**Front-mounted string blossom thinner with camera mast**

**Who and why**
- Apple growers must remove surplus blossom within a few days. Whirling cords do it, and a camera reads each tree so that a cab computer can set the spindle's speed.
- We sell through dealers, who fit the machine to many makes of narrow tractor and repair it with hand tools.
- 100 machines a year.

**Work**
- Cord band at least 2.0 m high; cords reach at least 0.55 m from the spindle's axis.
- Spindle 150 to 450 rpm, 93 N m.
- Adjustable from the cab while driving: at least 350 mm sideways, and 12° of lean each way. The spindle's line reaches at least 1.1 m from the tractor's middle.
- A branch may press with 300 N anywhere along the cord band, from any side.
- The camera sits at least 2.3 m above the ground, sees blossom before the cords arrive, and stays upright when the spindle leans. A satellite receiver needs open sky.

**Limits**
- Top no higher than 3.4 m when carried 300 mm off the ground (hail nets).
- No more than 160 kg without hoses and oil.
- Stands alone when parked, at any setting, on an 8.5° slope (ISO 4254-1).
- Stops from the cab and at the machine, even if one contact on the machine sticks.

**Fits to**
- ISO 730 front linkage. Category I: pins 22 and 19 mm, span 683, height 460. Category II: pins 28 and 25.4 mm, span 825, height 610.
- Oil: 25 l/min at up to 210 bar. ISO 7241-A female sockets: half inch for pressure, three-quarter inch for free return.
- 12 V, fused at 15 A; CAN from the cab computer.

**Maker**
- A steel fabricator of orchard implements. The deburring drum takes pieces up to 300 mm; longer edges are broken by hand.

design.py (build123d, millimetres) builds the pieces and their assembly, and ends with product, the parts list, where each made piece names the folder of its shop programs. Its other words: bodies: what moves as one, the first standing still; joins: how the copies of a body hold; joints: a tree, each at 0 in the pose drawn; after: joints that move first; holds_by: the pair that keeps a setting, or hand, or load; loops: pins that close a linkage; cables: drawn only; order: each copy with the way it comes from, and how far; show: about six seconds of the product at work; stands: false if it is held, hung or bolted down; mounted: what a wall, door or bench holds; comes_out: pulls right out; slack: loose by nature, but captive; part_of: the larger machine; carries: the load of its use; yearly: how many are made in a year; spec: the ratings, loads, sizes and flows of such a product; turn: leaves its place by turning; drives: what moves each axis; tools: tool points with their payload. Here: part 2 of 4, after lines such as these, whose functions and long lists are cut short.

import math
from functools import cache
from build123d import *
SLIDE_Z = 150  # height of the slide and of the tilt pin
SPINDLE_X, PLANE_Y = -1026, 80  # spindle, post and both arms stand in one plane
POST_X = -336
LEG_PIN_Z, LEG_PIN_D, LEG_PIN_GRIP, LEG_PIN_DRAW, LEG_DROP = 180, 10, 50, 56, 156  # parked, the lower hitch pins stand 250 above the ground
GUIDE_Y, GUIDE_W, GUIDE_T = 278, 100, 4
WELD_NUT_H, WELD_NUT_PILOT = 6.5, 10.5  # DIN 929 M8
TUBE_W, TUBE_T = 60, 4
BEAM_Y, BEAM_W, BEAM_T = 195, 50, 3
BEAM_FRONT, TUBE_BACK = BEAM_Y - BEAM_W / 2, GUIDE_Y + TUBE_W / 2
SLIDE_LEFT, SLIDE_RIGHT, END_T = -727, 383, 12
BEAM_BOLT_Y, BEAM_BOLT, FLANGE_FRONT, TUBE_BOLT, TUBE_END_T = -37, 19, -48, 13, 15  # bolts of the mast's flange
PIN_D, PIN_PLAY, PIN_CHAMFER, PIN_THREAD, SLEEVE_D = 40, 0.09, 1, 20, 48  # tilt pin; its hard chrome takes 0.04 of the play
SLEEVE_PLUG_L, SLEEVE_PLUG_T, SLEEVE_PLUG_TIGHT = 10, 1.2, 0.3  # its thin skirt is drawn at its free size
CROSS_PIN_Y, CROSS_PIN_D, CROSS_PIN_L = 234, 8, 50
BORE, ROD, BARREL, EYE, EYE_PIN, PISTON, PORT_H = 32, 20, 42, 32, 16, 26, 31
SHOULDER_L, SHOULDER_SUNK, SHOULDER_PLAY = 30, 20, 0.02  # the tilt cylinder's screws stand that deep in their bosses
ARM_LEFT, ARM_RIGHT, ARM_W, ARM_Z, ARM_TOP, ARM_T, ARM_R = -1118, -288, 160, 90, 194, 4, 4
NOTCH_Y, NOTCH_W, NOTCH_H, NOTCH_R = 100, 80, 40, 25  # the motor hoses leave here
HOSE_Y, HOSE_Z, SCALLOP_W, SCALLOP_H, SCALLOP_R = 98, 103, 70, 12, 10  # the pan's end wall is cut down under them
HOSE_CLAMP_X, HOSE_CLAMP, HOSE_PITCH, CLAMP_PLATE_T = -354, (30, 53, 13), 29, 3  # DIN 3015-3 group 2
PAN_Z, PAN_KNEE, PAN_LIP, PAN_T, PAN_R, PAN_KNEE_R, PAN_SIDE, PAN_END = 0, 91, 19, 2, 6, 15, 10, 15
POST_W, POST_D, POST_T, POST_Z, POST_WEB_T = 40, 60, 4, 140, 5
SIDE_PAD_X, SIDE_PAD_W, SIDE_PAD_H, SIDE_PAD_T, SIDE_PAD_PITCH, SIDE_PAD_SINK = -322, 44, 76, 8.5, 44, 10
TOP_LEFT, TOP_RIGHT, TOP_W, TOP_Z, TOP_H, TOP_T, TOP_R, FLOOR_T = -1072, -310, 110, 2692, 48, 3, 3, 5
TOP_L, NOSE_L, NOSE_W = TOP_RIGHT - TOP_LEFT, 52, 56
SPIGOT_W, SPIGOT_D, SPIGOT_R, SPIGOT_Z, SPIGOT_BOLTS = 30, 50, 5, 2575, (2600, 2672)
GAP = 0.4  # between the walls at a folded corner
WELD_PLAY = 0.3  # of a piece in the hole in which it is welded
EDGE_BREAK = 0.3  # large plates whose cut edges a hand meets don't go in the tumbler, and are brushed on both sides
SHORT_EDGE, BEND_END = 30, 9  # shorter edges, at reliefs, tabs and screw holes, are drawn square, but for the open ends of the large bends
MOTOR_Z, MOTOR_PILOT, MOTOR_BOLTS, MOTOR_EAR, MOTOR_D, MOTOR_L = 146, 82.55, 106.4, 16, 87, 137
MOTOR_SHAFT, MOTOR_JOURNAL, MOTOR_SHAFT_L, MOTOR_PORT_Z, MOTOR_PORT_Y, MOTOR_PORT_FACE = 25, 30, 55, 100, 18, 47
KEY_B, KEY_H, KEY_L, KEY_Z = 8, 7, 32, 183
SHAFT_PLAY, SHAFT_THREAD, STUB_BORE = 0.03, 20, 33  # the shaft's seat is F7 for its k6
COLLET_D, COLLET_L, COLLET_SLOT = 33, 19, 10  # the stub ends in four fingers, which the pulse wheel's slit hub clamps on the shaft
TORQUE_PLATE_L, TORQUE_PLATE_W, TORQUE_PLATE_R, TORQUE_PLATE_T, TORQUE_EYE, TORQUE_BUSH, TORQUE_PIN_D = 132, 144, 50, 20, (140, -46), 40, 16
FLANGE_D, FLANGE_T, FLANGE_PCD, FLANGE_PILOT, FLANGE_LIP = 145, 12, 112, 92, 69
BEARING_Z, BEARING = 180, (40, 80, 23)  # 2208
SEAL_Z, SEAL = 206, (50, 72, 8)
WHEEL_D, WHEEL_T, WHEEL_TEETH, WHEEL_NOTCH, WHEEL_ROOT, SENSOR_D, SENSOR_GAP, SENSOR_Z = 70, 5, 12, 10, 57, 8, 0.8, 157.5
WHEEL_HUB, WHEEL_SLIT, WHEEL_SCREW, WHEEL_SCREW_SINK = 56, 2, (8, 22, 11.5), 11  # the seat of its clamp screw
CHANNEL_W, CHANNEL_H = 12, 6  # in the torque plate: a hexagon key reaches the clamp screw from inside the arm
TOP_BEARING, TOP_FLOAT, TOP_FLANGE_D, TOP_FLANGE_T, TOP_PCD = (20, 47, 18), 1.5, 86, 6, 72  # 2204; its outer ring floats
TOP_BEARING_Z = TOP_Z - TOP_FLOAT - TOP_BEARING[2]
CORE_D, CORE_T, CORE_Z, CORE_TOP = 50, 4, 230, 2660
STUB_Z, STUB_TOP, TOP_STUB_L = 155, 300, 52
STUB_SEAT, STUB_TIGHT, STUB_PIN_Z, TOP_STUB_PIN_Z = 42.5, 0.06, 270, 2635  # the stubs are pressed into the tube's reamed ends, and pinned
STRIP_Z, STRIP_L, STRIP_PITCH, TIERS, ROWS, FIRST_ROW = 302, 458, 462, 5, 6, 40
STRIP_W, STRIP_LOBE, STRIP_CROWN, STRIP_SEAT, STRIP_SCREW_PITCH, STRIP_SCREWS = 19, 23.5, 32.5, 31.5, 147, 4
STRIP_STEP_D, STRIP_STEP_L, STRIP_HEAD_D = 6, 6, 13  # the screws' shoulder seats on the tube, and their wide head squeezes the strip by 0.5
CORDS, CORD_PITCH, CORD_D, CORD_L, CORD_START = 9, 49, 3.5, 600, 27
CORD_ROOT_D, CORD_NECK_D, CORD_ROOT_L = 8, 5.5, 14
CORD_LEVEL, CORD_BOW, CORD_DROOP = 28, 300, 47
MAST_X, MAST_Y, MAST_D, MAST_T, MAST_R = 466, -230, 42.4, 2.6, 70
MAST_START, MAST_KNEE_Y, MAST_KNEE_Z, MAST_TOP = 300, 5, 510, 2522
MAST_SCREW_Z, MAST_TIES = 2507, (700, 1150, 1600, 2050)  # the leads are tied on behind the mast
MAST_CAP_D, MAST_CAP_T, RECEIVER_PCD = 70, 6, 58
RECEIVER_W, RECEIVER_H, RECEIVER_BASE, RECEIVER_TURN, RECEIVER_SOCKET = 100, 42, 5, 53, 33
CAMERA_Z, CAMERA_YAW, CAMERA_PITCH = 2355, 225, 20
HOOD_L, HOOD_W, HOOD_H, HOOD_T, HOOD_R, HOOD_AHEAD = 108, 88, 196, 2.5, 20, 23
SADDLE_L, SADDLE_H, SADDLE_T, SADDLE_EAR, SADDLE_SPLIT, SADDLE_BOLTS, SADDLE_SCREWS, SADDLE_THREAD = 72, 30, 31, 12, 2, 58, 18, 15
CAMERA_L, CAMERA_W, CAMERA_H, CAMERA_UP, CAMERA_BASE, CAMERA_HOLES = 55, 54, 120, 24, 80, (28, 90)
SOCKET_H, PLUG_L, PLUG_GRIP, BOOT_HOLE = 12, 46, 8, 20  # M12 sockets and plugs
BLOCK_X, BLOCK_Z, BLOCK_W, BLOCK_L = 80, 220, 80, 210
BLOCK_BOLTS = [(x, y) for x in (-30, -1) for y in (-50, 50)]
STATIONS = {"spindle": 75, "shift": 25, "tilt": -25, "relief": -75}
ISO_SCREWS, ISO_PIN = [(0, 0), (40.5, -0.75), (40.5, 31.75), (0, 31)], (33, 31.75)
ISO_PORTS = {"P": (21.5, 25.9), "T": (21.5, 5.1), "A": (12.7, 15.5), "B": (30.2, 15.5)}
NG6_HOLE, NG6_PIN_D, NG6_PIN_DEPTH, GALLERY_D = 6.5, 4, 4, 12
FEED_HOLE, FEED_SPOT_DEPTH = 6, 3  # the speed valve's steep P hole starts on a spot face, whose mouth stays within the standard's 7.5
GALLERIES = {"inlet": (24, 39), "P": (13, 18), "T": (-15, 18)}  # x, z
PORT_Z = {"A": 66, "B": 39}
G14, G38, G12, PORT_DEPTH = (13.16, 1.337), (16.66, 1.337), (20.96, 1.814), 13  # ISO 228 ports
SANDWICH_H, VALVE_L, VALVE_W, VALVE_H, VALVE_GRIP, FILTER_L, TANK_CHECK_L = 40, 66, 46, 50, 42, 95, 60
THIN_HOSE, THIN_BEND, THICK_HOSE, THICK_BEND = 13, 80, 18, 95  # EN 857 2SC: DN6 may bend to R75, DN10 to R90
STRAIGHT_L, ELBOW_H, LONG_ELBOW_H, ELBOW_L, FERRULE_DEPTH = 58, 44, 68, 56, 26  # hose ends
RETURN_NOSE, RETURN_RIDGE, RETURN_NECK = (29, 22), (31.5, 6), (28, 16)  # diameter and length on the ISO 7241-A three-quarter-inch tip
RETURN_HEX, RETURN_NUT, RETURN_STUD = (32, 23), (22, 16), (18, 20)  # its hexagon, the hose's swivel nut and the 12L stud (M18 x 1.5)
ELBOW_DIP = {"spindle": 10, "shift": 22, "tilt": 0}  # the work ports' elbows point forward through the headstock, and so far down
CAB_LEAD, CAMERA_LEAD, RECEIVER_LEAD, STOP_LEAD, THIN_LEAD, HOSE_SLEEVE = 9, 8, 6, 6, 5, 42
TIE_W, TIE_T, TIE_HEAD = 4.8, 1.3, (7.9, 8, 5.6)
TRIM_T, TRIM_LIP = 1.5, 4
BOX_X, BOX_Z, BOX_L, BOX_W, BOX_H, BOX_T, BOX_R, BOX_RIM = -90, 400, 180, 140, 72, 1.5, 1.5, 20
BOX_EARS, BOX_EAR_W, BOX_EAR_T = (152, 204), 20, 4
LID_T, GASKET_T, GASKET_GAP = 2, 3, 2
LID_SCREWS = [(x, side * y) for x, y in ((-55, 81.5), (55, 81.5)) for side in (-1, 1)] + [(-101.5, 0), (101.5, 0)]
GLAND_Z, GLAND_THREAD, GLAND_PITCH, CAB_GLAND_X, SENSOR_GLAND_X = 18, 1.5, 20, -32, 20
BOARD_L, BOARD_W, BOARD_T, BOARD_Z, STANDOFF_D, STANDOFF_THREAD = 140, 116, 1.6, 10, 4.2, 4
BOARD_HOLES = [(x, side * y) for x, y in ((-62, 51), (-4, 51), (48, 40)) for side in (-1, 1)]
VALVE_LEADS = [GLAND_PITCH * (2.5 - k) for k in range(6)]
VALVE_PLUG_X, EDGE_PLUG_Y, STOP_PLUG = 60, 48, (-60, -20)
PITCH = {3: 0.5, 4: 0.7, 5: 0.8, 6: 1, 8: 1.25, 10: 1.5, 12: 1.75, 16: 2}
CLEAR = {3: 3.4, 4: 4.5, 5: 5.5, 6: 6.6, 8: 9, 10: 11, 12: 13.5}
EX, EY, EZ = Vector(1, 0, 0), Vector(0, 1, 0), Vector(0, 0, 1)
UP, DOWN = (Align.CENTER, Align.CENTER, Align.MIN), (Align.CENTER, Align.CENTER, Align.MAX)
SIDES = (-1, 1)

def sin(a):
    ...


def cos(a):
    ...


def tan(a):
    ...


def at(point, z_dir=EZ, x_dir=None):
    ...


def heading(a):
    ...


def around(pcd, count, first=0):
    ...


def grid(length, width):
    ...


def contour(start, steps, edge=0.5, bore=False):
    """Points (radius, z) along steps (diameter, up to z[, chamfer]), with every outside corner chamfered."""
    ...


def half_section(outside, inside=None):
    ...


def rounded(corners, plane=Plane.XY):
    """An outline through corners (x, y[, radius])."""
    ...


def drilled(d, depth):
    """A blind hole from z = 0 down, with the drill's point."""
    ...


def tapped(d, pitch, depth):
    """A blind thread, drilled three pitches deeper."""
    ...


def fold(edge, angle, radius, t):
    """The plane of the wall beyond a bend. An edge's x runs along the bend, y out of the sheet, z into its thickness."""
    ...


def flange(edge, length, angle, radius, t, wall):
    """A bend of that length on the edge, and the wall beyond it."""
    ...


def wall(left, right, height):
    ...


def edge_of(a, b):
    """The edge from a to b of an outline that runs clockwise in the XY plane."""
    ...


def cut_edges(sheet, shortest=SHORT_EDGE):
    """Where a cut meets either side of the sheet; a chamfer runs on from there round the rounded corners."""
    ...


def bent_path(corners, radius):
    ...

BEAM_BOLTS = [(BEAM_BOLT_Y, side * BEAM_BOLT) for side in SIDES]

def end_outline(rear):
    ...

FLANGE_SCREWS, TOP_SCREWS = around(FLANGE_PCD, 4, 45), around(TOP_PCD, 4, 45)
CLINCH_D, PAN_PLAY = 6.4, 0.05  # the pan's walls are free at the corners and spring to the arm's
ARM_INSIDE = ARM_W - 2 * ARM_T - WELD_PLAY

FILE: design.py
def make_post_rib():
    """Stands on the web, across the arm; its upper corners are clipped for the arm's bends."""
    half, high, clip = ARM_INSIDE / 2, ARM_TOP - ARM_T - WELD_PLAY / 2 - POST_Z, 1.5 * ARM_R
    with BuildPart() as rib:
        extrude(rounded([(half, 0), (half, high - clip), (half - clip, high), (clip - half, high), (-half, high - clip), (-half, 0)]), POST_WEB_T)
    return rib.part


def make_side_pad():  # stands 1.5 off the horns and meets them if the spindle is struck from behind
    with BuildPart() as pad:
        with BuildSketch():
            RectangleRounded(SIDE_PAD_H, SIDE_PAD_W, 4)
        extrude(amount=SIDE_PAD_T)
        chamfer(pad.faces().sort_by(Axis.Z)[-1].edges(), 1)
        with Locations((0, 0, SIDE_PAD_T)), GridLocations(SIDE_PAD_PITCH, 0, 2, 1):
            CounterSinkHole(CLEAR[4] / 2, SIDE_PAD_SINK / 2, counter_sink_angle=90)
    return pad.part


NOSE_TURN = math.degrees(math.atan2((TOP_W - NOSE_W) / 2, NOSE_L))


def top_outline(inset):
    """The top arm's plan about the spindle, clockwise, with the angle that it turns at each corner."""
    left, right, half = TOP_LEFT - SPINDLE_X, TOP_RIGHT - SPINDLE_X, TOP_W / 2
    rear = [(left + inset, NOSE_W / 2 - inset * tan(45 - NOSE_TURN / 2), 90 - NOSE_TURN), (left + NOSE_L + inset * tan(NOSE_TURN / 2), half - inset, NOSE_TURN), (right - inset, half - inset, 90)]
    return rear + [(x, -y, turn) for x, y, turn in rear[::-1]]


def make_top_arm(brushed=True):
    """Lies on its top; z points down."""
    back, relief = TOP_R + TOP_T, 2.5
    corners = top_outline(back)
    with BuildPart() as arm:
        extrude(rounded([c[:2] for c in corners[::-1]]), TOP_T)
        for (*a, turn_a), (*b, turn_b) in zip(corners, corners[1:] + corners[:1]):
            half = math.dist(a, b) / 2
            left, right = (half + TOP_R * tan(turn / 2) - GAP / 2 for turn in (turn_a, turn_b))
            add(flange(edge_of(a, b), 2 * (half - relief), 90, TOP_R, TOP_T, wall(left, right, TOP_H - FLOOR_T - back)))
        if brushed:
            chamfer(cut_edges(arm, BEND_END), EDGE_BREAK)
    return arm.part


SPIGOT_X = POST_X + (POST_W - SPIGOT_W) / 2 - POST_T


def make_arm_floor(brushed=True):
    with BuildPart() as floor:
        extrude(rounded([(x, y, 2) for x, y, _ in top_outline(0)[::-1]]), FLOOR_T)
        with BuildSketch():
            Circle(34 / 2)
            with Locations((SPIGOT_X - SPINDLE_X, 0)):
                RectangleRounded(SPIGOT_W + WELD_PLAY, SPIGOT_D + WELD_PLAY, SPIGOT_R)
        extrude(amount=FLOOR_T, mode=Mode.SUBTRACT)
        with Locations(*TOP_SCREWS):
            Hole(5 / 2)
        if brushed:
            chamfer(cut_edges(floor), EDGE_BREAK)
    return floor.part


SPIGOT_L = TOP_Z + 30 - SPIGOT_Z


def make_spigot():
    with BuildPart() as spigot:
        with BuildSketch():
            RectangleRounded(SPIGOT_W, SPIGOT_D, SPIGOT_R)
        extrude(amount=SPIGOT_L)
        with Locations(*[at((0, 0, z - SPIGOT_Z), EX) for z in SPIGOT_BOLTS]):
            Hole(8 / 2)
    return spigot.part


# ======== Spindle bearings; the lower pieces have their origin on the arm's top
FLANGE_TOP, BEARING_LOW = SEAL_Z + SEAL[2] + 1 - ARM_TOP, BEARING_Z - ARM_TOP
BEARING_HIGH = BEARING_LOW + BEARING[2]
FLANGE = (
    contour(BEARING_LOW - 8, [(FLANGE_PILOT, 0, 1), (FLANGE_D, FLANGE_T)])[:-2] + [(FLANGE_D / 2, 6), (FLANGE_D / 2 - 6, FLANGE_T), (45, FLANGE_T), (41, FLANGE_TOP)],
    contour(BEARING_LOW - 8, [(BEARING[1], BEARING_HIGH, 1), (FLANGE_LIP, SEAL_Z - ARM_TOP), (SEAL[1], FLANGE_TOP, 1)], bore=True),
)
FLANGE_GROOVE = (83.5, BEARING_LOW - 2.65, 2.65)  # DIN 472: diameter, from z, width
TORQUE_PIN = contour(0, [(44, 5), (22, ARM_TOP - ARM_T - MOTOR_Z - TORQUE_PLATE_T - 3), (TORQUE_PIN_D, ARM_TOP - ARM_T - MOTOR_Z + 4, 1.5)])
TOP_HOUSING = (
    contour(-25, [(56, -TOP_FLANGE_T, 2), (TOP_FLANGE_D, 0)]),
    contour(-25, [(41, -TOP_BEARING[2] - 2 * TOP_FLOAT), (TOP_BEARING[1] + 0.02, 0)], bore=True),
)
CORE_BORE = CORE_D - 2 * CORE_T
LOWER_STUB = (
    contour(STUB_Z - ARM_TOP, [(COLLET_D - SHAFT_PLAY, STUB_Z + COLLET_L - ARM_TOP), (BEARING[0] + 0.01, BEARING_HIGH, 0.3)])[:-2]
    + [(BEARING[0] / 2 + 0.005, BEARING_HIGH), (23, BEARING_HIGH), (23, BEARING_HIGH + 1), (SEAL[0] / 2, SEAL_Z - ARM_TOP)]
    + contour(SEAL_Z - ARM_TOP, [(SEAL[0], CORE_Z - ARM_TOP), (STUB_SEAT + STUB_TIGHT, STUB_TOP - ARM_TOP, 1)])[2:],
    contour(STUB_Z - ARM_TOP, [(MOTOR_SHAFT + SHAFT_PLAY, MOTOR_Z + MOTOR_SHAFT_L + 1 - ARM_TOP), (STUB_BORE, STUB_TOP - ARM_TOP)], bore=True),
)
STUB_GROOVE = (37.5, BEARING_LOW - 1.85, 1.85)  # DIN 471
KEYWAY_TO = MOTOR_SHAFT / 2 + 3.3  # DIN 6885
UPPER_STUB = contour(-TOP_STUB_L, [(STUB_SEAT + STUB_TIGHT, 0, 1), (CORE_D, 5), (25, TOP_BEARING_Z - CORE_TOP, 0.3), (TOP_BEARING[0] + 0.01, TOP_Z + 3 - CORE_TOP)])
TOP_GROOVE = (19, TOP_Z - TOP_FLOAT - CORE_TOP, 1.3)  # DIN 471
WHEEL = contour(0, [(WHEEL_D, WHEEL_T), (WHEEL_HUB, COLLET_L)]), contour(0, [(COLLET_D, COLLET_L)], bore=True)


def circlip_groove(d, z, width):
    with BuildPart() as groove:
        with BuildSketch(Plane.XY.offset(z)):
            Circle(d / 2 + 3)
            Circle(d / 2, mode=Mode.SUBTRACT)
        extrude(amount=width)
    return groove.part


def make_spindle_flange():
    with BuildPart() as housing:
        revolve(half_section(*FLANGE), Axis.Z)
        d, z, width = FLANGE_GROOVE
        with Locations((0, 0, z)):
            Cylinder(d / 2, width, align=UP, mode=Mode.SUBTRACT)
        with Locations((0, 0, FLANGE_T)), Locations(*FLANGE_SCREWS):
            CounterSinkHole(CLEAR[8] / 2, 18 / 2, counter_sink_angle=90)
    return housing.part


def make_torque_plate():
    """Bolted on the motor; its eye has a rubber bush that rides on a pin under the arm's top."""
    a, b, (x, y) = TORQUE_PLATE_L / 2, TORQUE_PLATE_W / 2, TORQUE_EYE
    eye, r = b + y, TORQUE_PLATE_R
    with BuildPart() as plate:
        extrude(rounded([(-a, -b, r), (x + eye, -b, eye - 1), (x + eye, y + eye, eye - 1), (a, y + eye, 5), (a, b, r), (-a, b, r)]), TORQUE_PLATE_T)
        Hole(MOTOR_PILOT / 2)
        with Locations((x, y, TORQUE_PLATE_T)):
            Hole(TORQUE_BUSH / 2)
        with GridLocations(0, MOTOR_BOLTS, 1, 2):
            Hole(12 / 2)
        with Locations(at((0, 0, SENSOR_Z - MOTOR_Z), EX)):
            Cylinder(SENSOR_D / 2, a + 1, align=UP, mode=Mode.SUBTRACT)
        with Locations((0, WHEEL_SCREW[1], TORQUE_PLATE_T)):
            Box(a + 1, CHANNEL_W, CHANNEL_H, align=(Align.MIN, Align.CENTER, Align.MAX), mode=Mode.SUBTRACT)
    return plate.part


def make_torque_pin():
    with BuildPart() as pin:
        revolve(half_section(TORQUE_PIN), Axis.Z)
    return pin.part


def make_top_housing():
    with BuildPart() as housing:
        revolve(half_section(*TOP_HOUSING), Axis.Z)
        with Locations(*TOP_SCREWS):
            Hole(CLEAR[5] / 2)
    return housing.part


def make_lower_stub():
    with BuildPart() as stub:
        revolve(half_section(*LOWER_STUB), Axis.Z)
        add(circlip_groove(*STUB_GROOVE), mode=Mode.SUBTRACT)
        Box(KEYWAY_TO, KEY_B, 2 * (STUB_TOP - STUB_Z), align=(Align.MIN, Align.CENTER, Align.CENTER), mode=Mode.SUBTRACT)
        with BuildSketch(Plane.XY.offset(STUB_Z - ARM_TOP)):
            Rectangle(BEARING[0], COLLET_SLOT)
            Rectangle(COLLET_SLOT, BEARING[0])
        extrude(amount=COLLET_L, mode=Mode.SUBTRACT)
        with Locations(at((0, 0, STUB_PIN_Z - ARM_TOP), EX)):
            Hole(CROSS_PIN_D / 2)
    return stub.part


def make_upper_stub():
    with BuildPart() as stub:
        revolve(half_section(UPPER_STUB), Axis.Z)
        add(circlip_groove(*TOP_GROOVE), mode=Mode.SUBTRACT)
        with Locations(at((0, 0, TOP_STUB_PIN_Z - CORE_TOP), EX)):
            Hole(CROSS_PIN_D / 2)
    return stub.part


def make_pulse_wheel():
    """Its hub is a slit collar; with the one screw slack, the motor comes off downward."""
    with BuildPart() as wheel:
        revolve(half_section(*WHEEL), Axis.Z)
        with BuildSketch():
            with PolarLocations(WHEEL_D / 2, WHEEL_TEETH):
                SlotOverall(WHEEL_D - WHEEL_ROOT, WHEEL_NOTCH)
        extrude(amount=WHEEL_T, mode=Mode.SUBTRACT)
        with Locations(at(WHEEL_SCREW, EX)):
            Cylinder(WHEEL_SCREW_SINK / 2, WHEEL_HUB / 2, align=UP, mode=Mode.SUBTRACT)
            Hole(CLEAR[6] / 2, WHEEL_SCREW[0])
            Hole(6 / 2, WHEEL_HUB)
        Box(WHEEL_SLIT, WHEEL_D / 2, COLLET_L, align=(Align.CENTER, Align.MIN, Align.MIN), mode=Mode.SUBTRACT)
    return wheel.part


# ======== Spindle
TIER_Z = [STRIP_Z + STRIP_L / 2 + k * STRIP_PITCH for k in range(TIERS)]
STRIP_HOLES = [STRIP_SCREW_PITCH * (k - (STRIP_SCREWS - 1) / 2) for k in range(STRIP_SCREWS)]
ROW_WAYS = [Vector(x, y) for x, y in around(2, ROWS)]
CORE_L = CORE_TOP - CORE_Z
CORE_SEATS = [(at((0, 0, 0), -EZ), STUB_TOP - CORE_Z + 1), (at((0, 0, CORE_L)), TOP_STUB_L + 1)]  # mouth and depth


def make_spindle_tube():
    """The frame sways at about 230 rpm, so with its stubs in it is straightened to 0.2 of run-out on their journals, and with its strips balanced to G6.3."""
    with BuildPart() as tube:
        Cylinder(CORE_D / 2, CORE_L, align=UP)
        Hole(CORE_BORE / 2)
        for mouth, depth in CORE_SEATS:
            with Locations(mouth):
                CounterSinkHole(STUB_SEAT / 2, STUB_SEAT / 2 + 0.5, depth, 90)
        with Locations(*[at((0, 0, tier + z - CORE_Z), way) for tier in TIER_Z for z in STRIP_HOLES for way in ROW_WAYS[: ROWS // 2]]):
            Hole(4 / 2, CORE_D)
        with Locations(*[at((0, 0, z - CORE_Z), EX) for z in (STUB_PIN_Z, TOP_STUB_PIN_Z)]):
            Hole(CROSS_PIN_D / 2, CORE_D)
    return tube.part


CORD_PLACES = [CORD_PITCH * (k - (CORDS - 1) / 2) for k in range(CORDS)]


def make_cord_strip():
    """Origin on the spindle's axis, halfway up the strip. It is moulded over the ends of nine straight cords."""
    with BuildPart() as strip:
        with BuildSketch(Plane.YZ):
            RectangleRounded(STRIP_W, STRIP_L, STRIP_W / 2 - 2)
            with Locations(*[(0, z) for z in STRIP_HOLES[1:-1]]):
                Circle(STRIP_LOBE / 2)
        extrude(amount=STRIP_CROWN + 1)
        Cylinder(STRIP_CROWN, STRIP_L + 2, rotation=(0, 0, 180), mode=Mode.INTERSECT)
        Cylinder(CORE_D / 2, STRIP_L + 2, rotation=(0, 0, 180), mode=Mode.SUBTRACT)
        with Locations(*[at((STRIP_SEAT, 0, z), EX) for z in STRIP_HOLES]):
            Cylinder(STRIP_W / 2 + 1, 2, align=UP, mode=Mode.SUBTRACT)  # screw seats
            Hole((STRIP_STEP_D + 0.2) / 2, STRIP_SEAT)
        with Locations(*[at((STRIP_CROWN - 2, 0, z), EX, EZ) for z in CORD_PLACES]):
            Cone(CORD_ROOT_D / 2, CORD_NECK_D / 2, CORD_ROOT_L + 2, align=UP)
        with Locations(*[at((CORD_START, 0, z), EX, EZ) for z in CORD_PLACES]):
            Cylinder(CORD_D / 2, 2 * CORD_ROOT_L, align=UP, mode=Mode.SUBTRACT)
    return strip.part


# ======== Mast; origin where it leaves the front tube
MAST_FOOT = Vector(SLIDE_RIGHT, BEAM_Y, SLIDE_Z)
MAST_LINE = [Vector(p) - MAST_FOOT for p in ((MAST_START, BEAM_Y, SLIDE_Z), (MAST_X, BEAM_Y, SLIDE_Z), (MAST_X, MAST_KNEE_Y, SLIDE_Z), (MAST_X, MAST_Y, MAST_KNEE_Z), (MAST_X, MAST_Y, MAST_TOP))]
MAST_BORE = MAST_D - 2 * MAST_T
MAST_CAP = contour(-30, [(MAST_BORE - 0.8, 0, 1), (MAST_CAP_D, MAST_CAP_T)]), contour(-30, [(18, MAST_CAP_T)], bore=True)
TUBE_BOLTS = [(GUIDE_Y - BEAM_Y, side * TUBE_BOLT) for side in SIDES]
MAST_SCREW = at((MAST_X, MAST_Y - MAST_D / 2, MAST_SCREW_Z), -EY)


def make_mast():
    with BuildPart() as mast:
        with BuildSketch(Plane.YZ.offset(MAST_LINE[0].X)):
            Circle(MAST_D / 2)
            Circle(MAST_BORE / 2, mode=Mode.SUBTRACT)
        sweep(path=bent_path(MAST_LINE, MAST_R))
        with Locations(Pos(-MAST_FOOT) * MAST_SCREW):
            Hole(CLEAR[6] / 2, MAST_D / 2)
    return mast.part


def make_mast_flange():  # also ties the two tubes, and stops the slide 8 past the cylinder's stroke
    with BuildPart() as plate:
        extrude(end_outline(TUBE_BACK - BEAM_Y), END_T)
        Hole((MAST_D + WELD_PLAY) / 2)
        with Locations(*TUBE_BOLTS):
            Hole(CLEAR[8] / 2)
        with Locations(*BEAM_BOLTS):  # tapped: these bolts come from the left, away from the mast's bend
            Hole(8 / 2)
    return plate.part


RECEIVER_SCREWS, CAP_SCREW_TURN = around(RECEIVER_PCD, 4, 45), 270 - RECEIVER_TURN


def make_mast_cap():
    with BuildPart() as cap:
        revolve(half_section(*MAST_CAP), Axis.Z)
        with Locations(*RECEIVER_SCREWS):
            Hole(CLEAR[4] / 2)
        with Locations(at((0, 0, MAST_SCREW_Z - MAST_TOP), (cos(CAP_SCREW_TURN), sin(CAP_SCREW_TURN), 0))):
            Cylinder(6 / 2, MAST_D, align=UP, mode=Mode.SUBTRACT)
    return cap.part


# ======== Camera; origin on the mast's axis, x the way it looks
HOOD = Pos(HOOD_AHEAD, SADDLE_T + HOOD_W / 2, 0) * Rot(0, CAMERA_PITCH, 0)  # hood and camera have their origin here
HOOD_BACK, CAMERA_LEAD_X, SADDLE_SEAT = -HOOD_L / 2 + HOOD_T, -20, 26.5
BOOT_D, BOOT_SPIGOT, BOOT_TOP = 48, 40, Pos(-16, 0, -HOOD_H / 2)
BOOT = [(-36, 66, -118, 24), (-35, 44, -155, 22), (-35, 24, -185, 17)]  # x, y, z, radius
BOOT_END = Vector(BOOT[-1][:3])
CAMERA_SCREWS = [(y, CAMERA_UP + z) for y, z in grid(*CAMERA_HOLES)]

def boot(top_d, wall_t):
    sections = []
    for place, radius in [(HOOD * BOOT_TOP, top_d / 2)] + [(Pos(x, y, z), r - wall_t) for x, y, z, r in BOOT]:
        with BuildSketch(Plane(place)) as section:
            Circle(radius)
        sections.append(section.sketch)
    with BuildPart() as tail:
        loft(sections)
    return tail.part


def hood_body(wall_t):
    with BuildPart() as body:
        with BuildSketch(Plane.YZ.offset(-HOOD_L / 2 + wall_t)):
            RectangleRounded(HOOD_W - 2 * wall_t, HOOD_H - 2 * wall_t, HOOD_R - wall_t)
        extrude(amount=HOOD_L)
        fillet(body.faces().sort_by(Axis.X)[0].edges(), HOOD_R - 6 - wall_t)
        split(bisect_by=Plane.YZ.offset(HOOD_L / 2 + wall_t / 2), keep=Keep.BOTTOM)
    return body.part


def make_camera_hood():
    with BuildPart() as hood:
        add(hood_body(0))
        add(hood_body(HOOD_T), mode=Mode.SUBTRACT)
        with Locations(BOOT_TOP):
            Cylinder((BOOT_SPIGOT + 0.3) / 2, HOOD_T, align=UP, mode=Mode.SUBTRACT)
        with Locations((-HOOD_AHEAD, HOOD_T - HOOD_W / 2, 0)):
            Box(36, 2 * HOOD_T, 70)  # doubles the wall behind the saddle
        with Locations(*[HOOD.inverse() * at((side * SADDLE_SCREWS / 2, SADDLE_T, 0), EY) for side in SIDES]):
            Cylinder(7, 13, align=UP)
            Cylinder(6 / 2, 10, align=UP, mode=Mode.SUBTRACT)  # for the inserts
        with Locations(*[at((HOOD_BACK, y, z), EX) for y, z in CAMERA_SCREWS]):
            Hole(CLEAR[4] / 2, HOOD_T + 1)
    return hood.part


def make_hood_boot():
    """Glued under the hood; it leads the camera's lead back to the mast."""
    bore = BOOT_SPIGOT - 2 * HOOD_T
    with BuildPart() as tail:
        add(boot(BOOT_D, 0))
        add(boot(bore, HOOD_T), mode=Mode.SUBTRACT)
        with BuildSketch(Plane(HOOD * BOOT_TOP)):
            Circle(BOOT_SPIGOT / 2)
            Circle(bore / 2 + 0.5, mode=Mode.SUBTRACT)
        extrude(amount=HOOD_T)
        with Locations(BOOT_END):
            Cylinder(BOOT[-1][3] - 1, HOOD_T, align=UP)
            Cylinder(BOOT_HOLE / 2, HOOD_T, align=UP, mode=Mode.SUBTRACT)
        with Locations(at(BOOT_END + EZ * (HOOD_T + 2.5), EY)):
            Cylinder(4 / 2, 30, align=UP, mode=Mode.SUBTRACT)  # drain
    return tail.part


def make_camera_saddle():
    with BuildPart() as saddle:
        with BuildSketch():
            half = SADDLE_L / 2
            add(rounded([(-half, SADDLE_SPLIT / 2), (half, SADDLE_SPLIT / 2), (half, SADDLE_T, 8), (-half, SADDLE_T, 8)]))
            Circle(MAST_D / 2, mode=Mode.SUBTRACT)
        extrude(amount=SADDLE_H / 2, both=True)
        with Locations(*[at((side * SADDLE_BOLTS / 2, SADDLE_SPLIT / 2, 0), -EY) for side in SIDES]):
            add(tapped(6, PITCH[6], SADDLE_THREAD), mode=Mode.SUBTRACT)
        with Locations(*[at((side * SADDLE_SCREWS / 2, 0, 0), -EY) for side in SIDES]):
            CounterBoreHole(CLEAR[5] / 2, 10 / 2, SADDLE_SEAT)
    return saddle.part


def make_saddle_cap():
    with BuildPart() as cap:
        with BuildSketch() as outline:
            Circle(MAST_D / 2 + 6)
            Rectangle(SADDLE_L, 2 * SADDLE_EAR + SADDLE_SPLIT)
            fillet([v for v in outline.vertices() if abs(v.X) < SADDLE_L / 2 - 1], 6.5)
            Circle(MAST_D / 2, mode=Mode.SUBTRACT)
            split(bisect_by=Plane.XZ.offset(SADDLE_SPLIT / 2))
        extrude(amount=SADDLE_H / 2, both=True)
        with Locations(*[at((side * SADDLE_BOLTS / 2, -SADDLE_EAR - SADDLE_SPLIT / 2, 0), -EY) for side in SIDES]):
            Cylinder(12 / 2, SADDLE_T, align=UP, mode=Mode.SUBTRACT)  # spot faces
            Hole(CLEAR[6] / 2)
    return cap.part


# ======== Manifold; origin in the middle of its back, y downward
def on_valve_face(x, y):
    """From the standard's figures to the middle of a station: seen from outside with A on the left, T is on top."""
    return x - ISO_SCREWS[1][0] / 2, ISO_PORTS["A"][1] - y


NG6_SCREWS, NG6_PIN = [on_valve_face(*point) for point in ISO_SCREWS], on_valve_face(*ISO_PIN)
NG6_PORTS = {port: on_valve_face(*point) for port, point in ISO_PORTS.items()}
BLOCK_BORE_DEPTH, NG6_THREAD, PORT_THREAD = 9, 11, 15
WORK_PORTS = {  # thread, y and z on the block's side, and the x at which the cross hole ends
    ("spindle", "A"): (G38, STATIONS["spindle"], PORT_Z["A"], NG6_PORTS["A"][0] + 1),
    ("spindle", "T"): (G38, STATIONS["spindle"] + NG6_PORTS["T"][1], PORT_Z["B"], -8.5),  # the motor's return
    **{(name, port): (G14, STATIONS[name], z, NG6_PORTS[port][0] + 1) for name in ("shift", "tilt") for port, z in PORT_Z.items()},
}
WORK_HOLES = [  # x, y and depth; the speed valve's B, its spare oil, goes down into the P gallery
    (NG6_PORTS[port][0], STATIONS[name], BLOCK_W - (GALLERIES["P"][1] if (name, port) == ("spindle", "B") else z - 2))
    for name in ELBOW_DIP for port, z in PORT_Z.items()
]


def slanted_hole(name, port, gallery, d):
    """Its mouth, the run from there to its gallery, and its diameter."""
    (a, b), (x, z) = NG6_PORTS[port], GALLERIES[gallery]
    return Vector(a, STATIONS[name] + b, BLOCK_W), Vector(x - a, 0, z - BLOCK_W), d


FEED = slanted_hole("spindle", "P", "inlet", FEED_HOLE)  # only the speed valve is fed from the inlet
SLANTED_HOLES = [FEED] + [slanted_hole(name, port, port, NG6_HOLE) for name in STATIONS for port in "PT" if (name, port) != ("spindle", "P")]


def make_manifold():
    with BuildPart() as block:
        Box(BLOCK_W, BLOCK_L, BLOCK_W, align=UP)
        with Locations((0, 0, BLOCK_W)), Locations(*BLOCK_BOLTS):
            CounterBoreHole(CLEAR[8] / 2, 14 / 2, BLOCK_BORE_DEPTH)
        for x, z in GALLERIES.values():
            with Locations(at((x, -BLOCK_L / 2, z), -EY)):
                Hole(GALLERY_D / 2)
            with Locations(*[at((x, side * BLOCK_L / 2, z), EY * side) for side in SIDES]):
                add(tapped(*G38, PORT_THREAD), mode=Mode.SUBTRACT)
        with Locations(*[(0, y, BLOCK_W) for y in STATIONS.values()]):
            with Locations(*NG6_SCREWS):
                add(tapped(5, PITCH[5], NG6_THREAD), mode=Mode.SUBTRACT)
            with Locations(NG6_PIN):
                add(drilled(NG6_PIN_D, NG6_PIN_DEPTH), mode=Mode.SUBTRACT)
        with Locations(at(*FEED[:2])):
            Cylinder(NG6_HOLE / 2, 2 * FEED_SPOT_DEPTH, mode=Mode.SUBTRACT)
        for mouth, run, d in SLANTED_HOLES:
            with Locations(at(mouth - run.normalized() * 2, -run)):
                add(drilled(d, run.length + 2), mode=Mode.SUBTRACT)
        for x, y, depth in WORK_HOLES:
            with Locations((x, y, BLOCK_W)):
                add(drilled(NG6_HOLE, depth), mode=Mode.SUBTRACT)
        for size, y, z, x in WORK_PORTS.values():
            with Locations(at((-BLOCK_W / 2, y, z), -EX)):
                add(tapped(*size, PORT_THREAD), mode=Mode.SUBTRACT)
                add(drilled(NG6_HOLE + 0.5, BLOCK_W / 2 + x), mode=Mode.SUBTRACT)
    return block.part


# ======== Control box; origin under the floor, y downward
GLANDS = [((BOX_L / 2, y, GLAND_Z), EX, 12) for y in VALVE_LEADS] + [
    ((SENSOR_GLAND_X, BOX_W / 2, GLAND_Z), EY, 12), ((STOP_PLUG[0], -BOX_W / 2, GLAND_Z), -EY, 12), ((CAB_GLAND_X, -BOX_W / 2, GLAND_Z), -EY, 16),
]


def make_control_box():
    back, rim = BOX_R + BOX_T, BOX_RIM - BOX_R
    a, b, depth = BOX_L / 2 - back, BOX_W / 2 - back, BOX_H - 2 * back
    corners = [(-a, b), (a, b), (a, -b), (-a, -b)]
    with BuildPart() as box:
        Box(2 * a, 2 * b, BOX_T, align=UP)
        for start, end in zip(corners, corners[1:] + corners[:1]):
            edge, half = edge_of(start, end), math.dist(start, end) / 2
            reach = half + BOX_R - GAP / 2
            add(flange(edge, 2 * half, 90, BOX_R, BOX_T, wall(reach, reach, depth)))
            top, mitre = fold(edge, 90, BOX_R, BOX_T) * Pos(0, depth, BOX_T) * Rot(0, 180, 0), half + back + BOX_R - GAP
            right = [(mitre, 0), (mitre + rim - 3, rim - 3), (mitre + rim - 6, rim)]
            add(flange(top, 2 * reach, 90, BOX_R, BOX_T, right + [(-x, y) for x, y in right[::-1]]))
        with Locations(*BOARD_HOLES):
            Hole(STANDOFF_D / 2)
        with Locations(*LID_SCREWS):
            Hole(CLINCH_D / 2)
        for point, way, d in GLANDS:
            with Locations(at(point, way)):
                Hole(d / 2 + 0.1, 2 * BOX_T)
    return box.part


def make_box_foot():
    with BuildPart() as foot:
        with BuildSketch():
            SlotCenterToCenter(BOX_EARS[1], BOX_EAR_W, rotation=90)
        extrude(amount=BOX_EAR_T)
        with GridLocations(0, BOX_EARS[1], 1, 2):
            Hole(CLEAR[8] / 2)
    return foot.part


def lid_outline(hole):
    with BuildSketch() as outline:
        RectangleRounded(BOX_L + 2 * BOX_RIM, BOX_W + 2 * BOX_RIM, 10)
        with Locations(*LID_SCREWS):
            Circle(hole / 2, mode=Mode.SUBTRACT)
    return outline.sketch


def make_gasket():
    with BuildPart() as gasket:
        with BuildSketch():
            add(lid_outline(10.2))  # two washers in each hole set the squeeze to a third
            RectangleRounded(BOX_L + 2 * BOX_R, BOX_W + 2 * BOX_R, 2, mode=Mode.SUBTRACT)
        extrude(amount=GASKET_T)
    return gasket.part


def make_lid():
    with BuildPart() as lid:
        extrude(lid_outline(CLEAR[5]), LID_T)
    return lid.part


def make_valve_board():
    with BuildPart() as board:
        Box(BOARD_L, BOARD_W, BOARD_T, align=UP)
        with Locations(*BOARD_HOLES):
            Hole(3.2 / 2)
    return board.part


# ======== Bought parts
def hexagon(flats, z):
    with BuildSketch(Plane.XY.offset(z)) as shape:
        RegularPolygon(flats / 2, 6, major_radius=False)
    return shape.sketch


@cache
def screw(standard, d, length):
    """Origin under the head, or on top of a countersunk head or set screw."""
    key = {4: 3, 5: 4, 6: 5, 8: 6, 12: 10}[d] if standard == "ISO4762" else {3: 2, 4: 2.5, 5: 3, 6: 4, 8: 5}[d] if standard != "ISO4026" else d / 2
    shank = [(d / 2 - 0.5, -length), (d / 2, 0.5 - length)]
    with BuildPart() as part:
        if standard == "ISO4762":
            r, top = {4: 3.5, 5: 4.25, 6: 5, 8: 6.5, 12: 9}[d], d
            revolve(half_section(shank + [(d / 2, 0), (r, 0), (r, 0.9 * d), (r - 0.1 * d, d)]), Axis.Z)
        elif standard == "ISO7380":
            r, top = {3: 2.85, 4: 3.8, 5: 4.75, 6: 5.25}[d], 0.55 * d
            revolve(half_section(shank + [(d / 2, 0), (r, 0), (r, 0.15 * top), (0.75 * r, 0.7 * top), (0.45 * r, top)]), Axis.Z)
        elif standard == "ISO4017":
            top, key = 5.3, 0
            revolve(half_section(shank + [(d / 2, 0)]), Axis.Z)
            extrude(hexagon(13, 0), top)
        else:
            top = 0
            revolve(half_section(shank + ([(d / 2, -0.62 * d), (1.12 * d, 0)] if standard == "ISO10642" else [(d / 2, 0)])), Axis.Z)
        if key:
            extrude(hexagon(key, top), -0.35 * d, mode=Mode.SUBTRACT)
    return part.part


@cache
def turned(outside, inside=None):
    with BuildPart() as part:
        revolve(half_section(list(outside), inside and list(inside)), Axis.Z)
    return part.part


def ring_of(bore, outside, low, high, edge=0.0):
    return turned(tuple(contour(low, [(outside, high)], edge)), tuple(contour(low, [(bore, high)], edge, bore=True)))


def bearing_rings(bore, outside, width, split_d):
    return ring_of(bore, split_d - 0.3, 0, width, 0.8), ring_of(split_d + 0.3, outside, 0, width, 0.8)


def make_shoulder_screw(length):
    with BuildPart() as part:
        revolve(half_section(contour(-18, [(12, -4, 1), (9.6, 0), (EYE_PIN - SHOULDER_PLAY, length, 0.3), (24, length + 10, 1)])), Axis.Z)
        extrude(hexagon(8, length + 10), -6.6, mode=Mode.SUBTRACT)
    return part.part


def make_stand_screw():
    """Origin under the shoulder."""
    with BuildPart() as part:
        revolve(half_section(contour(-13, [(8, -2.8, 0.75), (6.25, 0), (LEG_PIN_D - SHOULDER_PLAY, LEG_PIN_GRIP, 0.3), (16, LEG_PIN_GRIP + 7, 0.6)])), Axis.Z)
        extrude(hexagon(5, LEG_PIN_GRIP + 7), -4.2, mode=Mode.SUBTRACT)
    return part.part


GREASE_NIPPLE_D = 6  # thread, major diameter
GREASE_NIPPLE_DEEP = 5.5  # length of the thread
GREASE_NIPPLE_AF = 7  # hexagon, across flats
GREASE_NIPPLE_BODY = 3  # height of the hexagon
GREASE_NIPPLE_ANGLE = 0  # the head's lean from the thread's axis
GREASE_NIPPLE_Z = 3  # height at which the head's axis leaves the thread's
GREASE_NIPPLE_OUT = 0  # along the head's axis to its foot
GREASE_NIPPLE_HEAD = 6.5  # diameter of the head's bead, which the coupler grips


def make_grease_nipple_nipple():
    lean = math.radians(GREASE_NIPPLE_ANGLE)
    along = (math.sin(lean), 0, math.cos(lean))
    with BuildPart() as nipple:
        Cylinder(GREASE_NIPPLE_D / 2, GREASE_NIPPLE_DEEP, align=(Align.CENTER, Align.CENTER, Align.MAX))
        chamfer(nipple.edges().group_by(Axis.Z)[0], 0.6)
        with BuildSketch():
            RegularPolygon(GREASE_NIPPLE_AF / 2, 6, major_radius=False, rotation=30)  # a flat faces +x
        extrude(amount=GREASE_NIPPLE_BODY)
        with BuildSketch(Plane(origin=(0, 0, GREASE_NIPPLE_Z), x_dir=(along[2], 0, -along[0]), z_dir=(0, -1, 0))):  # half the head
            f = GREASE_NIPPLE_OUT
            Polygon((0, 0), (3, 0), (3, f), (2.45, f + 1.4), (2.45, f + 2.8), (GREASE_NIPPLE_HEAD / 2, f + 3.8), (GREASE_NIPPLE_HEAD / 2, f + 4.9), (1.6, f + 7.5), (0, f + 7.5), align=None)
        revolve(axis=Axis((0, 0, GREASE_NIPPLE_Z), along))
        with Locations(Plane(origin=(0, 0, GREASE_NIPPLE_Z), x_dir=(along[2], 0, -along[0]), z_dir=along).offset(GREASE_NIPPLE_OUT + 7.5)):
            Cylinder(1, 1, mode=Mode.SUBTRACT)
            with Locations((0, 0, -0.9)):
                Sphere(0.9)  # the ball that closes it
        with Locations((0, 0, -GREASE_NIPPLE_DEEP)):
            Cylinder(1.25, GREASE_NIPPLE_DEEP + GREASE_NIPPLE_Z, align=(Align.CENTER, Align.CENTER, Align.MIN), mode=Mode.SUBTRACT)
    return nipple.part


def make_strip_screw():
    """Origin under the shoulder."""
    with BuildPart() as part:
        revolve(half_section(contour(-5, [(4, 0, 0.4), (STRIP_STEP_D, STRIP_STEP_L, 0), (STRIP_HEAD_D, STRIP_STEP_L + 2, 0.6)])), Axis.Z)
        extrude(hexagon(3, STRIP_STEP_L + 2), -2.5, mode=Mode.SUBTRACT)
    return part.part


def make_nut(d, flats, high, collar=0):
    """A lock nut has a collar on top."""
    with BuildPart() as nut:
        extrude(hexagon(flats, 0), high)
        if collar:
            Cylinder(0.47 * flats, high + collar, align=UP)
        Hole(d / 2)
    return nut.part


def make_weld_nut():
    with BuildPart() as nut:
        extrude(hexagon(14, 0), WELD_NUT_H)
        Cylinder(WELD_NUT_PILOT / 2, 0.9, align=DOWN)
        Hole(8 / 2)
    return nut.part


LEG_PIN_EYE, LEG_PIN_RING = 10, 11.5


def make_leg_pin():
    """Origin under its shoulder. The sprung ball that keeps it in, just past the socket, isn't drawn"""
    with BuildPart() as pin:
        revolve(half_section(contour(-LEG_PIN_GRIP - 9.5, [(LEG_PIN_D, 0, 1.5), (14, 3, 0.3), (LEG_PIN_D, 13, 0.8)])), Axis.Z)
        with Locations(*[(side * 7.5, 0, 3) for side in SIDES]):
            Box(10, 20, 10, align=UP, mode=Mode.SUBTRACT)
        with Locations(at((0, 0, LEG_PIN_EYE), EX)):
            Hole(3.1 / 2)
    return pin.part


def make_leg_pin_ring():
    with BuildPart() as ring:
        with Locations(at((0, 0, LEG_PIN_EYE + LEG_PIN_RING), EY)):
            Torus(LEG_PIN_RING, 1)
    return ring.part


def make_cord():
    """Origin on the spindle's axis."""
    level = STRIP_CROWN + CORD_LEVEL
    with BuildPart() as cord:
        with BuildLine(Plane.XZ) as path:
            Line((CORD_START, 0), (level, 0))
            bow = CenterArc((level, -CORD_BOW), CORD_BOW, 90, -CORD_DROOP)
            PolarLine(bow @ 1, CORD_L - CORD_LEVEL - bow.length, -CORD_DROOP)
        with BuildSketch(Plane.YZ.offset(CORD_START)):
            Circle(CORD_D / 2)
        sweep(path=path.line)
    return cord.part


MAST_LEADS = [(d, heading(turn) * ((MAST_D + d) / 2 + 0.3)) for d, turn in ((CAMERA_LEAD, 80), (RECEIVER_LEAD, 97))]  # diameter, place beside the axis


def make_mast_tie():
    """Round the mast and both leads, with its head behind them."""
    with BuildPart() as tie:
        with BuildSketch(mode=Mode.PRIVATE) as bundle:
            Circle(MAST_D / 2)
            with Locations(*[place for _, place in MAST_LEADS]):
                Circle(CAMERA_LEAD / 2 + 0.3)
            make_hull()
        with BuildSketch():
            add(bundle.sketch)
            offset(amount=TIE_T)
            add(bundle.sketch, mode=Mode.SUBTRACT)
        extrude(amount=TIE_W / 2, both=True)
        d, place = MAST_LEADS[0]
        with Locations(at(place + place.normalized() * (d / 2 + 0.5), place, EZ)):
            Box(*TIE_HEAD, align=UP)
    return tie.part


def make_spring_pin():
    with BuildPart() as pin:
        Cylinder(CROSS_PIN_D / 2, CROSS_PIN_L, align=DOWN)
        chamfer(pin.edges().filter_by(GeomType.CIRCLE), 1.8, 0.75)
        Hole(CROSS_PIN_D / 2 - 1.5)
        Box(0.96, CROSS_PIN_D, CROSS_PIN_L, align=(Align.CENTER, Align.MAX, Align.MAX), mode=Mode.SUBTRACT)
    return pin.part


def make_r_clip(pin_d):
    wire, length = 5, 97
    grip, loop, bend, y = (pin_d + wire) / 2 + 0.05, 2.4 * wire, 2 * wire, 3.2 * wire
    x = math.sqrt((grip + bend) ** 2 - y**2)
    back = -x - math.sqrt((bend + loop) ** 2 - (y - loop) ** 2)
    f, g, tip = loop / (loop + bend), grip / (grip + bend), length + back - loop - wire / 2
    with BuildPart() as clip:
        with BuildLine() as path:
            Line((tip, 0), (back, 0))
            a = TangentArc((back, 0), (back + f * (-x - back), loop + f * (y - loop)), tangent=(-1, 0))
            b = TangentArc(a @ 1, (-g * x, g * y), tangent=a % 1)
            c = TangentArc(b @ 1, (g * x, g * y), tangent=b % 1)
            TangentArc(c @ 1, (x + 0.77 * bend, y - 0.64 * bend), tangent=c % 1)
        with BuildSketch(Plane((tip, 0, 0), z_dir=(-1, 0, 0))):
            Circle(wire / 2)
        sweep(path=path.line)
    return clip.part


def make_shaft_circlip(groove, t, back, lug, hole, gap):
    """Sits on the groove's floor and thins toward its lugs."""
    inner, across, hanging = groove / 2, gap / 2 + lug / 2, (Align.CENTER, Align.MAX)
    with BuildPart() as ring:
        with BuildSketch():
            with Locations((0, 0.2 * back)):
                Circle(inner + 0.8 * back)
            with Locations(*[(side * across, -0.6 * inner) for side in SIDES]):
                Rectangle(lug, inner + lug, align=hanging)
            Circle(inner + lug, mode=Mode.INTERSECT)
            Circle(inner, mode=Mode.SUBTRACT)
            Rectangle(gap, inner + 2 * lug, align=hanging, mode=Mode.SUBTRACT)
            with Locations(*[(side * across, -math.sqrt((inner + lug - hole) ** 2 - across**2)) for side in SIDES]):
                Circle(hole / 2, mode=Mode.SUBTRACT)
        extrude(amount=t)
    return ring.part


def make_bore_circlip(groove, t, back):
    with BuildPart() as ring:
        with BuildSketch():
            Circle(groove / 2)
            with Locations((0, -0.2 * back)):
                Circle(groove / 2 - 0.8 * back, mode=Mode.SUBTRACT)
            with Locations(*[(side * 11, 6 - groove / 2) for side in SIDES]):
                Circle(3.8)
                Circle(3 / 2, mode=Mode.SUBTRACT)
            Rectangle(16, groove, align=(Align.CENTER, Align.MAX), mode=Mode.SUBTRACT)
        extrude(amount=t)
    return ring.part


def make_shaft_seal():
    r, out, w = SEAL[0] / 2, SEAL[1] / 2, SEAL[2]
    with BuildPart() as seal:  # air side up
        revolve(half_section([(out - 0.7, 0), (out, 0.8), (out, w - 0.8), (out - 0.7, w)], [(out - 3, 0), (out - 3, w - 2.2), (r + 2.6, w - 2.2), (r + 2.8, 0.5), (r + 1.8, 0.5), (r, 2.2), (r + 1.6, w - 2.2), (r, w - 0.8), (r, w - 0.3), (r + 1.8, w)]), Axis.Z)
    return seal.part


KEY_SEAT = at((MOTOR_SHAFT / 2 - 4, 0, KEY_Z), EX, EZ)


def make_key():
    with BuildPart() as key:
        with BuildSketch():
            SlotOverall(KEY_L, KEY_B)
        extrude(amount=KEY_H)
        chamfer(key.edges().filter_by(Plane.XY), 0.3)
    return key.part


def make_tube_plug(w, t):
    with BuildPart() as plug:
        with BuildSketch():
            RectangleRounded(w, TUBE_W, 2 * t)
        extrude(amount=5)
        chamfer(plug.faces().sort_by(Axis.Z)[-1].edges(), 1.5)
        with BuildSketch():
            RectangleRounded(w - 2 * t, TUBE_W - 2 * t, t)
            RectangleRounded(w - 2 * t - 4, TUBE_W - 2 * t - 4, 1, mode=Mode.SUBTRACT)
        extrude(amount=-17)
    return plug.part


def make_sleeve_plug():
    with BuildPart() as plug:
        revolve(half_section(contour(1 - SLEEVE_PLUG_L, [(PIN_D + SLEEVE_PLUG_TIGHT, 0), (SLEEVE_D, SLEEVE_PLUG_T, 0.3)])), Axis.Z)
        Cylinder((PIN_D + SLEEVE_PLUG_TIGHT) / 2 - SLEEVE_PLUG_T, SLEEVE_PLUG_L, align=DOWN, mode=Mode.SUBTRACT)
    return plug.part


def cylinder_eye(width, neck):
    """An eye about y, with its neck along x."""
    with BuildPart() as eye:
        with BuildSketch(Plane.XZ):
            Circle(EYE / 2)
            with Locations((neck / 2, 0)):
                Rectangle(abs(neck), 0.8 * EYE)
            Circle(EYE_PIN / 2 + 0.05, mode=Mode.SUBTRACT)
        extrude(amount=width / 2, both=True)
    return eye.part


def make_barrel(neck, front, stroke, ports, eye_w):
    """The rear pin lies along y, the rod points to +x, the G1/4 ports face +z."""
    with BuildPart() as barrel:
        with Locations(at((0, 0, 0), EX)):
            add(turned(tuple(contour(neck, [(BARREL, front)], 2)), ((0, neck), (0, neck + 14), (BORE / 2, neck + 14), (BORE / 2, neck + 14 + PISTON + stroke), (ROD / 2 + 0.05, neck + 14 + PISTON + stroke), (ROD / 2 + 0.05, front))))
        add(cylinder_eye(eye_w, neck))
        with Locations(*[(x, 0, PORT_H) for x in ports]):
            Cylinder(11, PORT_H - BORE / 2 - 1, align=DOWN)
            Cylinder(G14[0] / 2, PORT_DEPTH, align=DOWN, mode=Mode.SUBTRACT)
            Cylinder(2.5, PORT_H - ROD / 2 + 1, align=DOWN, mode=Mode.SUBTRACT)
    return barrel.part


def make_rod(neck, closed, eye_w=0):
    """As it stands in the closed barrel."""
    with BuildPart() as rod:
        with Locations(at((0, 0, 0), EX)):
            add(turned(tuple(contour(neck + 14, [(BORE - 0.1, neck + 14 + PISTON), (ROD, closed - 22)]))))
        if eye_w:
            with Locations((closed, 0, 0)):
                add(cylinder_eye(eye_w, -22))
    return rod.part


def make_motor():
    with BuildPart() as motor:
        with BuildSketch():
            Circle(MOTOR_D / 2 + 4)
            SlotCenterToCenter(MOTOR_BOLTS, 28, rotation=90)
            make_hull()
        extrude(amount=-MOTOR_EAR)
        Cylinder(MOTOR_D / 2, MOTOR_L, align=DOWN)
        fillet(motor.faces().sort_by(Axis.Z)[0].edges(), 6)
        Cylinder(MOTOR_PILOT / 2 - 0.025, 6, align=UP)
        with Locations((0, 0, MOTOR_PORT_Z - MOTOR_Z)):
            Box(MOTOR_PORT_FACE, 72, 44, align=(Align.MIN, Align.CENTER, Align.CENTER))
        with Locations(*[at((MOTOR_PORT_FACE, side * MOTOR_PORT_Y, MOTOR_PORT_Z - MOTOR_Z), EX) for side in SIDES]):
            Hole(G12[0] / 2, 15)
        with GridLocations(0, MOTOR_BOLTS, 1, 2):
            Hole(CLEAR[12] / 2)
        Hole(MOTOR_JOURNAL / 2 + 0.04, 70)
    return motor.part


def make_motor_shaft():
    with BuildPart() as shaft:
        revolve(half_section(contour(-69.9, [(MOTOR_JOURNAL, STUB_Z - MOTOR_Z, 0.3), (MOTOR_SHAFT, MOTOR_SHAFT_L, 1)])), Axis.Z)
        with Locations((0, 0, MOTOR_SHAFT_L)):
            Hole(8 / 2, SHAFT_THREAD)
        with BuildSketch(Plane(Pos(0, 0, -MOTOR_Z) * KEY_SEAT)):
            SlotOverall(KEY_L, KEY_B)
        extrude(amount=KEY_H, mode=Mode.SUBTRACT)
    return shaft.part


def make_hose_end(port, hose_d, elbow=0):
    """A stud with its swivel nut and crimped ferrule; an elbow turns toward +x at that height."""
    flats, bore = round(port[0] + 5.5), hose_d / 2 - 1
    with BuildPart() as end:
        Cylinder(port[0] / 2, 12, align=DOWN)
        extrude(hexagon(flats, 0), 7)
        extrude(hexagon(flats - 2, 9), 14)
        path = bent_path([(0, 0, -12), (0, 0, elbow), (ELBOW_L, 0, elbow)], 18) if elbow else Wire([Edge.make_line((0, 0, -12), (0, 0, STRAIGHT_L))])
        with BuildSketch(Plane.XY.offset(-12)) as neck:
            Circle(bore / 2 + 2)
        sweep(path=path)
        with Locations(at((ELBOW_L, 0, elbow), EX) if elbow else Pos(0, 0, STRAIGHT_L)):
            Cylinder(hose_d / 2 + 2, 30, align=DOWN)
        with BuildSketch(Plane.XY.offset(-12)):
            Circle(bore / 2)
        sweep(path=path, mode=Mode.SUBTRACT)
    return end.part


def make_quick_coupling():  # ISO 7241-A half-inch male tip
    with BuildPart() as tip:
        revolve(half_section(contour(0, [(22, 30), (18, 40), (25, 58), (20.5, 68), (17, 73), (20.5, 86, 1)])), Axis.Z)
        extrude(hexagon(27, 34), 16)
        Hole(10 / 2)
        Cylinder(THICK_HOSE / 2, FERRULE_DEPTH, align=UP, mode=Mode.SUBTRACT)
    return tip.part


def make_return_coupling():  # ISO 7241-A three-quarter-inch male tip, for the tractor's free-return socket; it enters no half-inch spool-valve socket
    """With the hose end that is screwed on its stud."""
    nut_z = 34
    hex_z = nut_z + RETURN_STUD[1]
    neck_top = hex_z + RETURN_HEX[1] + RETURN_NECK[1]
    ridge_top = neck_top + RETURN_RIDGE[1]
    steps = [(22, 30), (RETURN_STUD[0], hex_z), (RETURN_NECK[0], neck_top), (RETURN_RIDGE[0], ridge_top, 1), (RETURN_NOSE[0], ridge_top + RETURN_NOSE[1], 1)]
    with BuildPart() as tip:
        revolve(half_section(contour(0, steps)), Axis.Z)
        extrude(hexagon(RETURN_NUT[0], nut_z), RETURN_NUT[1])
        extrude(hexagon(RETURN_HEX[0], hex_z), RETURN_HEX[1])
        Hole(10 / 2)
        Cylinder(THICK_HOSE / 2, FERRULE_DEPTH, align=UP, mode=Mode.SUBTRACT)
    return tip.part


def make_tank_check():
    with BuildPart() as body:
        revolve(half_section(contour(-12, [(G38[0], 0), (22, TANK_CHECK_L)])), Axis.Z)
        extrude(hexagon(22, 8), TANK_CHECK_L - 10)
        Hole(10 / 2)
        with Locations((0, 0, TANK_CHECK_L)):
            Hole(G38[0] / 2, PORT_DEPTH)
    return body.part


def make_port_plug():
    with BuildPart() as plug:
        revolve(half_section(contour(-12, [(G38[0], 0), (22, 4)])), Axis.Z)
        extrude(hexagon(8, 4), -7.5, mode=Mode.SUBTRACT)
    return plug.part


def make_filter():
    with BuildPart() as body:
        revolve(half_section(contour(-12, [(G38[0], 0), (22, 8), (32, FILTER_L - 14, 2), (24, FILTER_L)]), [(5, -12), (5, FILTER_L - PORT_DEPTH), (G38[0] / 2, FILTER_L - PORT_DEPTH), (G38[0] / 2, FILTER_L)]), Axis.Z)
    return body.part


def make_sandwich(bulge):
    with BuildPart() as block:
        Box(VALVE_L + 14, VALVE_W, SANDWICH_H, align=UP)
        with Locations(*[at((side * (VALVE_L / 2 + 7), 0, SANDWICH_H / 2), EX * side) for side in SIDES]):
            Cylinder(12, bulge, align=UP)
        with Locations(*NG6_SCREWS):
            Hole(CLEAR[5] / 2)
        with Locations(*NG6_PORTS.values()):
            Hole(NG6_HOLE / 2)
        with Locations(NG6_PIN):  # locating pin below, and the hole for the next valve's above
            Cylinder(NG6_PIN_D / 2 - 0.5, NG6_PIN_DEPTH - 1, align=DOWN)
            with Locations((0, 0, SANDWICH_H)):
                Hole(NG6_PIN_D / 2, NG6_PIN_DEPTH)
    return block.part


COIL_PLUG = {-1: (-75, 10, 55), 1: (45, -10, 55)}  # where each coil's lead leaves toward -x


def make_valve(coils):
    with BuildPart() as valve:
        Box(VALVE_L, VALVE_W, VALVE_H, align=UP)
        for side in SIDES:
            with Locations(at((side * VALVE_L / 2, 0, VALVE_H / 2), EX * side)):
                add(turned(tuple(contour(0, [(44, 56, 0), (28, 70, 2)] if side in coils else [(26, 14, 0), (12, 26, 1)]))))
            if side in coils:
                with Locations(Vector(COIL_PLUG[side]) + (15, 0, -4)):
                    Box(30, 14, 22)  # keyed two-pole plug
        with Locations((0, 0, VALVE_H)), Locations(*NG6_SCREWS):
            CounterBoreHole(CLEAR[5] / 2, 9.5 / 2, VALVE_H - VALVE_GRIP)
        with Locations(*NG6_PORTS.values()):
            Cylinder(NG6_HOLE / 2, 15, align=UP, mode=Mode.SUBTRACT)
        with Locations(NG6_PIN):
            Cylinder(NG6_PIN_D / 2 - 0.5, NG6_PIN_DEPTH - 1, align=DOWN)
    return valve.part


def make_edge_trim(w, h, r, t):
    """Rubber channel round an opening in a plate from z = 0 to t."""
    with BuildPart() as trim:
        with BuildSketch(Plane.XY.offset(-TRIM_T)):
            RectangleRounded(w + 2 * TRIM_LIP, h + 2 * TRIM_LIP, r + TRIM_LIP)
            RectangleRounded(w - 2 * TRIM_T, h - 2 * TRIM_T, r - TRIM_T, mode=Mode.SUBTRACT)
        extrude(amount=t + 2 * TRIM_T)
        with BuildSketch():
            Rectangle(2 * w, 2 * h)
            RectangleRounded(w, h, r, mode=Mode.SUBTRACT)
        extrude(amount=t, mode=Mode.SUBTRACT)
    return trim.part


def make_notch_trim():
    with BuildPart() as trim:
        add(make_edge_trim(NOTCH_W, 2 * NOTCH_H, NOTCH_R, ARM_T))
        split(bisect_by=Plane.XZ.offset(-3), keep=Keep.BOTTOM)
    return trim.part


def make_pan_trim():
    with BuildPart() as trim:
        add(make_edge_trim(SCALLOP_W, 2 * SCALLOP_H, SCALLOP_R, PAN_T))
        split(bisect_by=Plane.XZ.offset(1))
    return trim.part


def make_hose_clamp():
    """One half; the hoses lie along x, in its split face."""
    with BuildPart() as half:
        Box(*HOSE_CLAMP, align=UP)
        fillet(half.edges().filter_by(Axis.Z), 2)
        with Locations(*[at((0, side * HOSE_PITCH / 2, 0), EX) for side in SIDES]):
            Hole(THICK_HOSE / 2)
        Hole(8.5 / 2)
    return half.part


def make_clamp_plate():
    with BuildPart() as plate:
        with BuildSketch():
            RectangleRounded(*HOSE_CLAMP[:2], 2)
        extrude(amount=CLAMP_PLATE_T)
        Hole(8.5 / 2)
    return plate.part


def make_cable_bush():
    """Its slit, which lets it go round a lead that has its plug on, isn't drawn."""
    with BuildPart() as bush:
        revolve(half_section(contour(-7, [(BOOT_HOLE, 0), (BOOT_HOLE + 6, 2)])), Axis.Z)
        Hole(CAMERA_LEAD / 2)
    return bush.part


P_CLIP_W, P_CLIP_T, P_CLIP_BEND, P_CLIP_HOLE = 10, 1.2, 1, 4.4
P_CLIP_LEGS = 2 * P_CLIP_T + 0.2


def clip_reach(d):
    """From the axis of what a P-clip holds to its screw."""
    return d / 2 + 8

def make_p_clip(d):
    r, b = d / 2 + P_CLIP_T / 2, P_CLIP_BEND + P_CLIP_T / 2  # to the middle of the band: the loop, the upper leg's bend
    zl, zu, end = r + P_CLIP_T / 2, P_CLIP_LEGS - P_CLIP_T / 2, clip_reach(d) + P_CLIP_W / 2
    fall = math.degrees(math.asin((zl - zu - b) / (r + b)))
    xb = (r + b) * cos(fall)
    with BuildPart() as band:
        with BuildLine(Plane.XZ) as path:
            Line((end, P_CLIP_T / 2), (0, P_CLIP_T / 2))
            CenterArc((0, zl), r, -90, -270 - fall)
            CenterArc((xb, zu + b), b, 180 - fall, 90 + fall)
            Line((xb, zu), (end, zu))
        with BuildSketch(Plane(origin=(end, 0, P_CLIP_T / 2), x_dir=(0, 1, 0), z_dir=(-1, 0, 0))):
            Rectangle(P_CLIP_W, P_CLIP_T)
        sweep(path=path.line)
        with Locations((clip_reach(d), 0)):
            Cylinder(P_CLIP_HOLE / 2, 10, mode=Mode.SUBTRACT)
        fillet(band.edges().filter_by(Axis.Z).group_by(Axis.X)[-1], 0.4 * P_CLIP_W)  # the legs' rounded ends
    return band.part


def make_standoff():  # its head is pressed flush into the sheet and isn't drawn
    with BuildPart() as standoff:
        Cylinder(STANDOFF_D / 2, BOARD_Z, align=UP)
        with Locations((0, 0, BOARD_Z)):
            Hole(3 / 2, STANDOFF_THREAD)
    return standoff.part


def make_gland(d):
    with BuildPart() as gland:
        revolve(half_section(contour(-8, [(d, 5.5), (d + 4.6, d + 9, 1.5)])), Axis.Z)
        extrude(hexagon(d + 3, 0), 3.5)
        Hole(d / 2 - 2.5)
    return gland.part
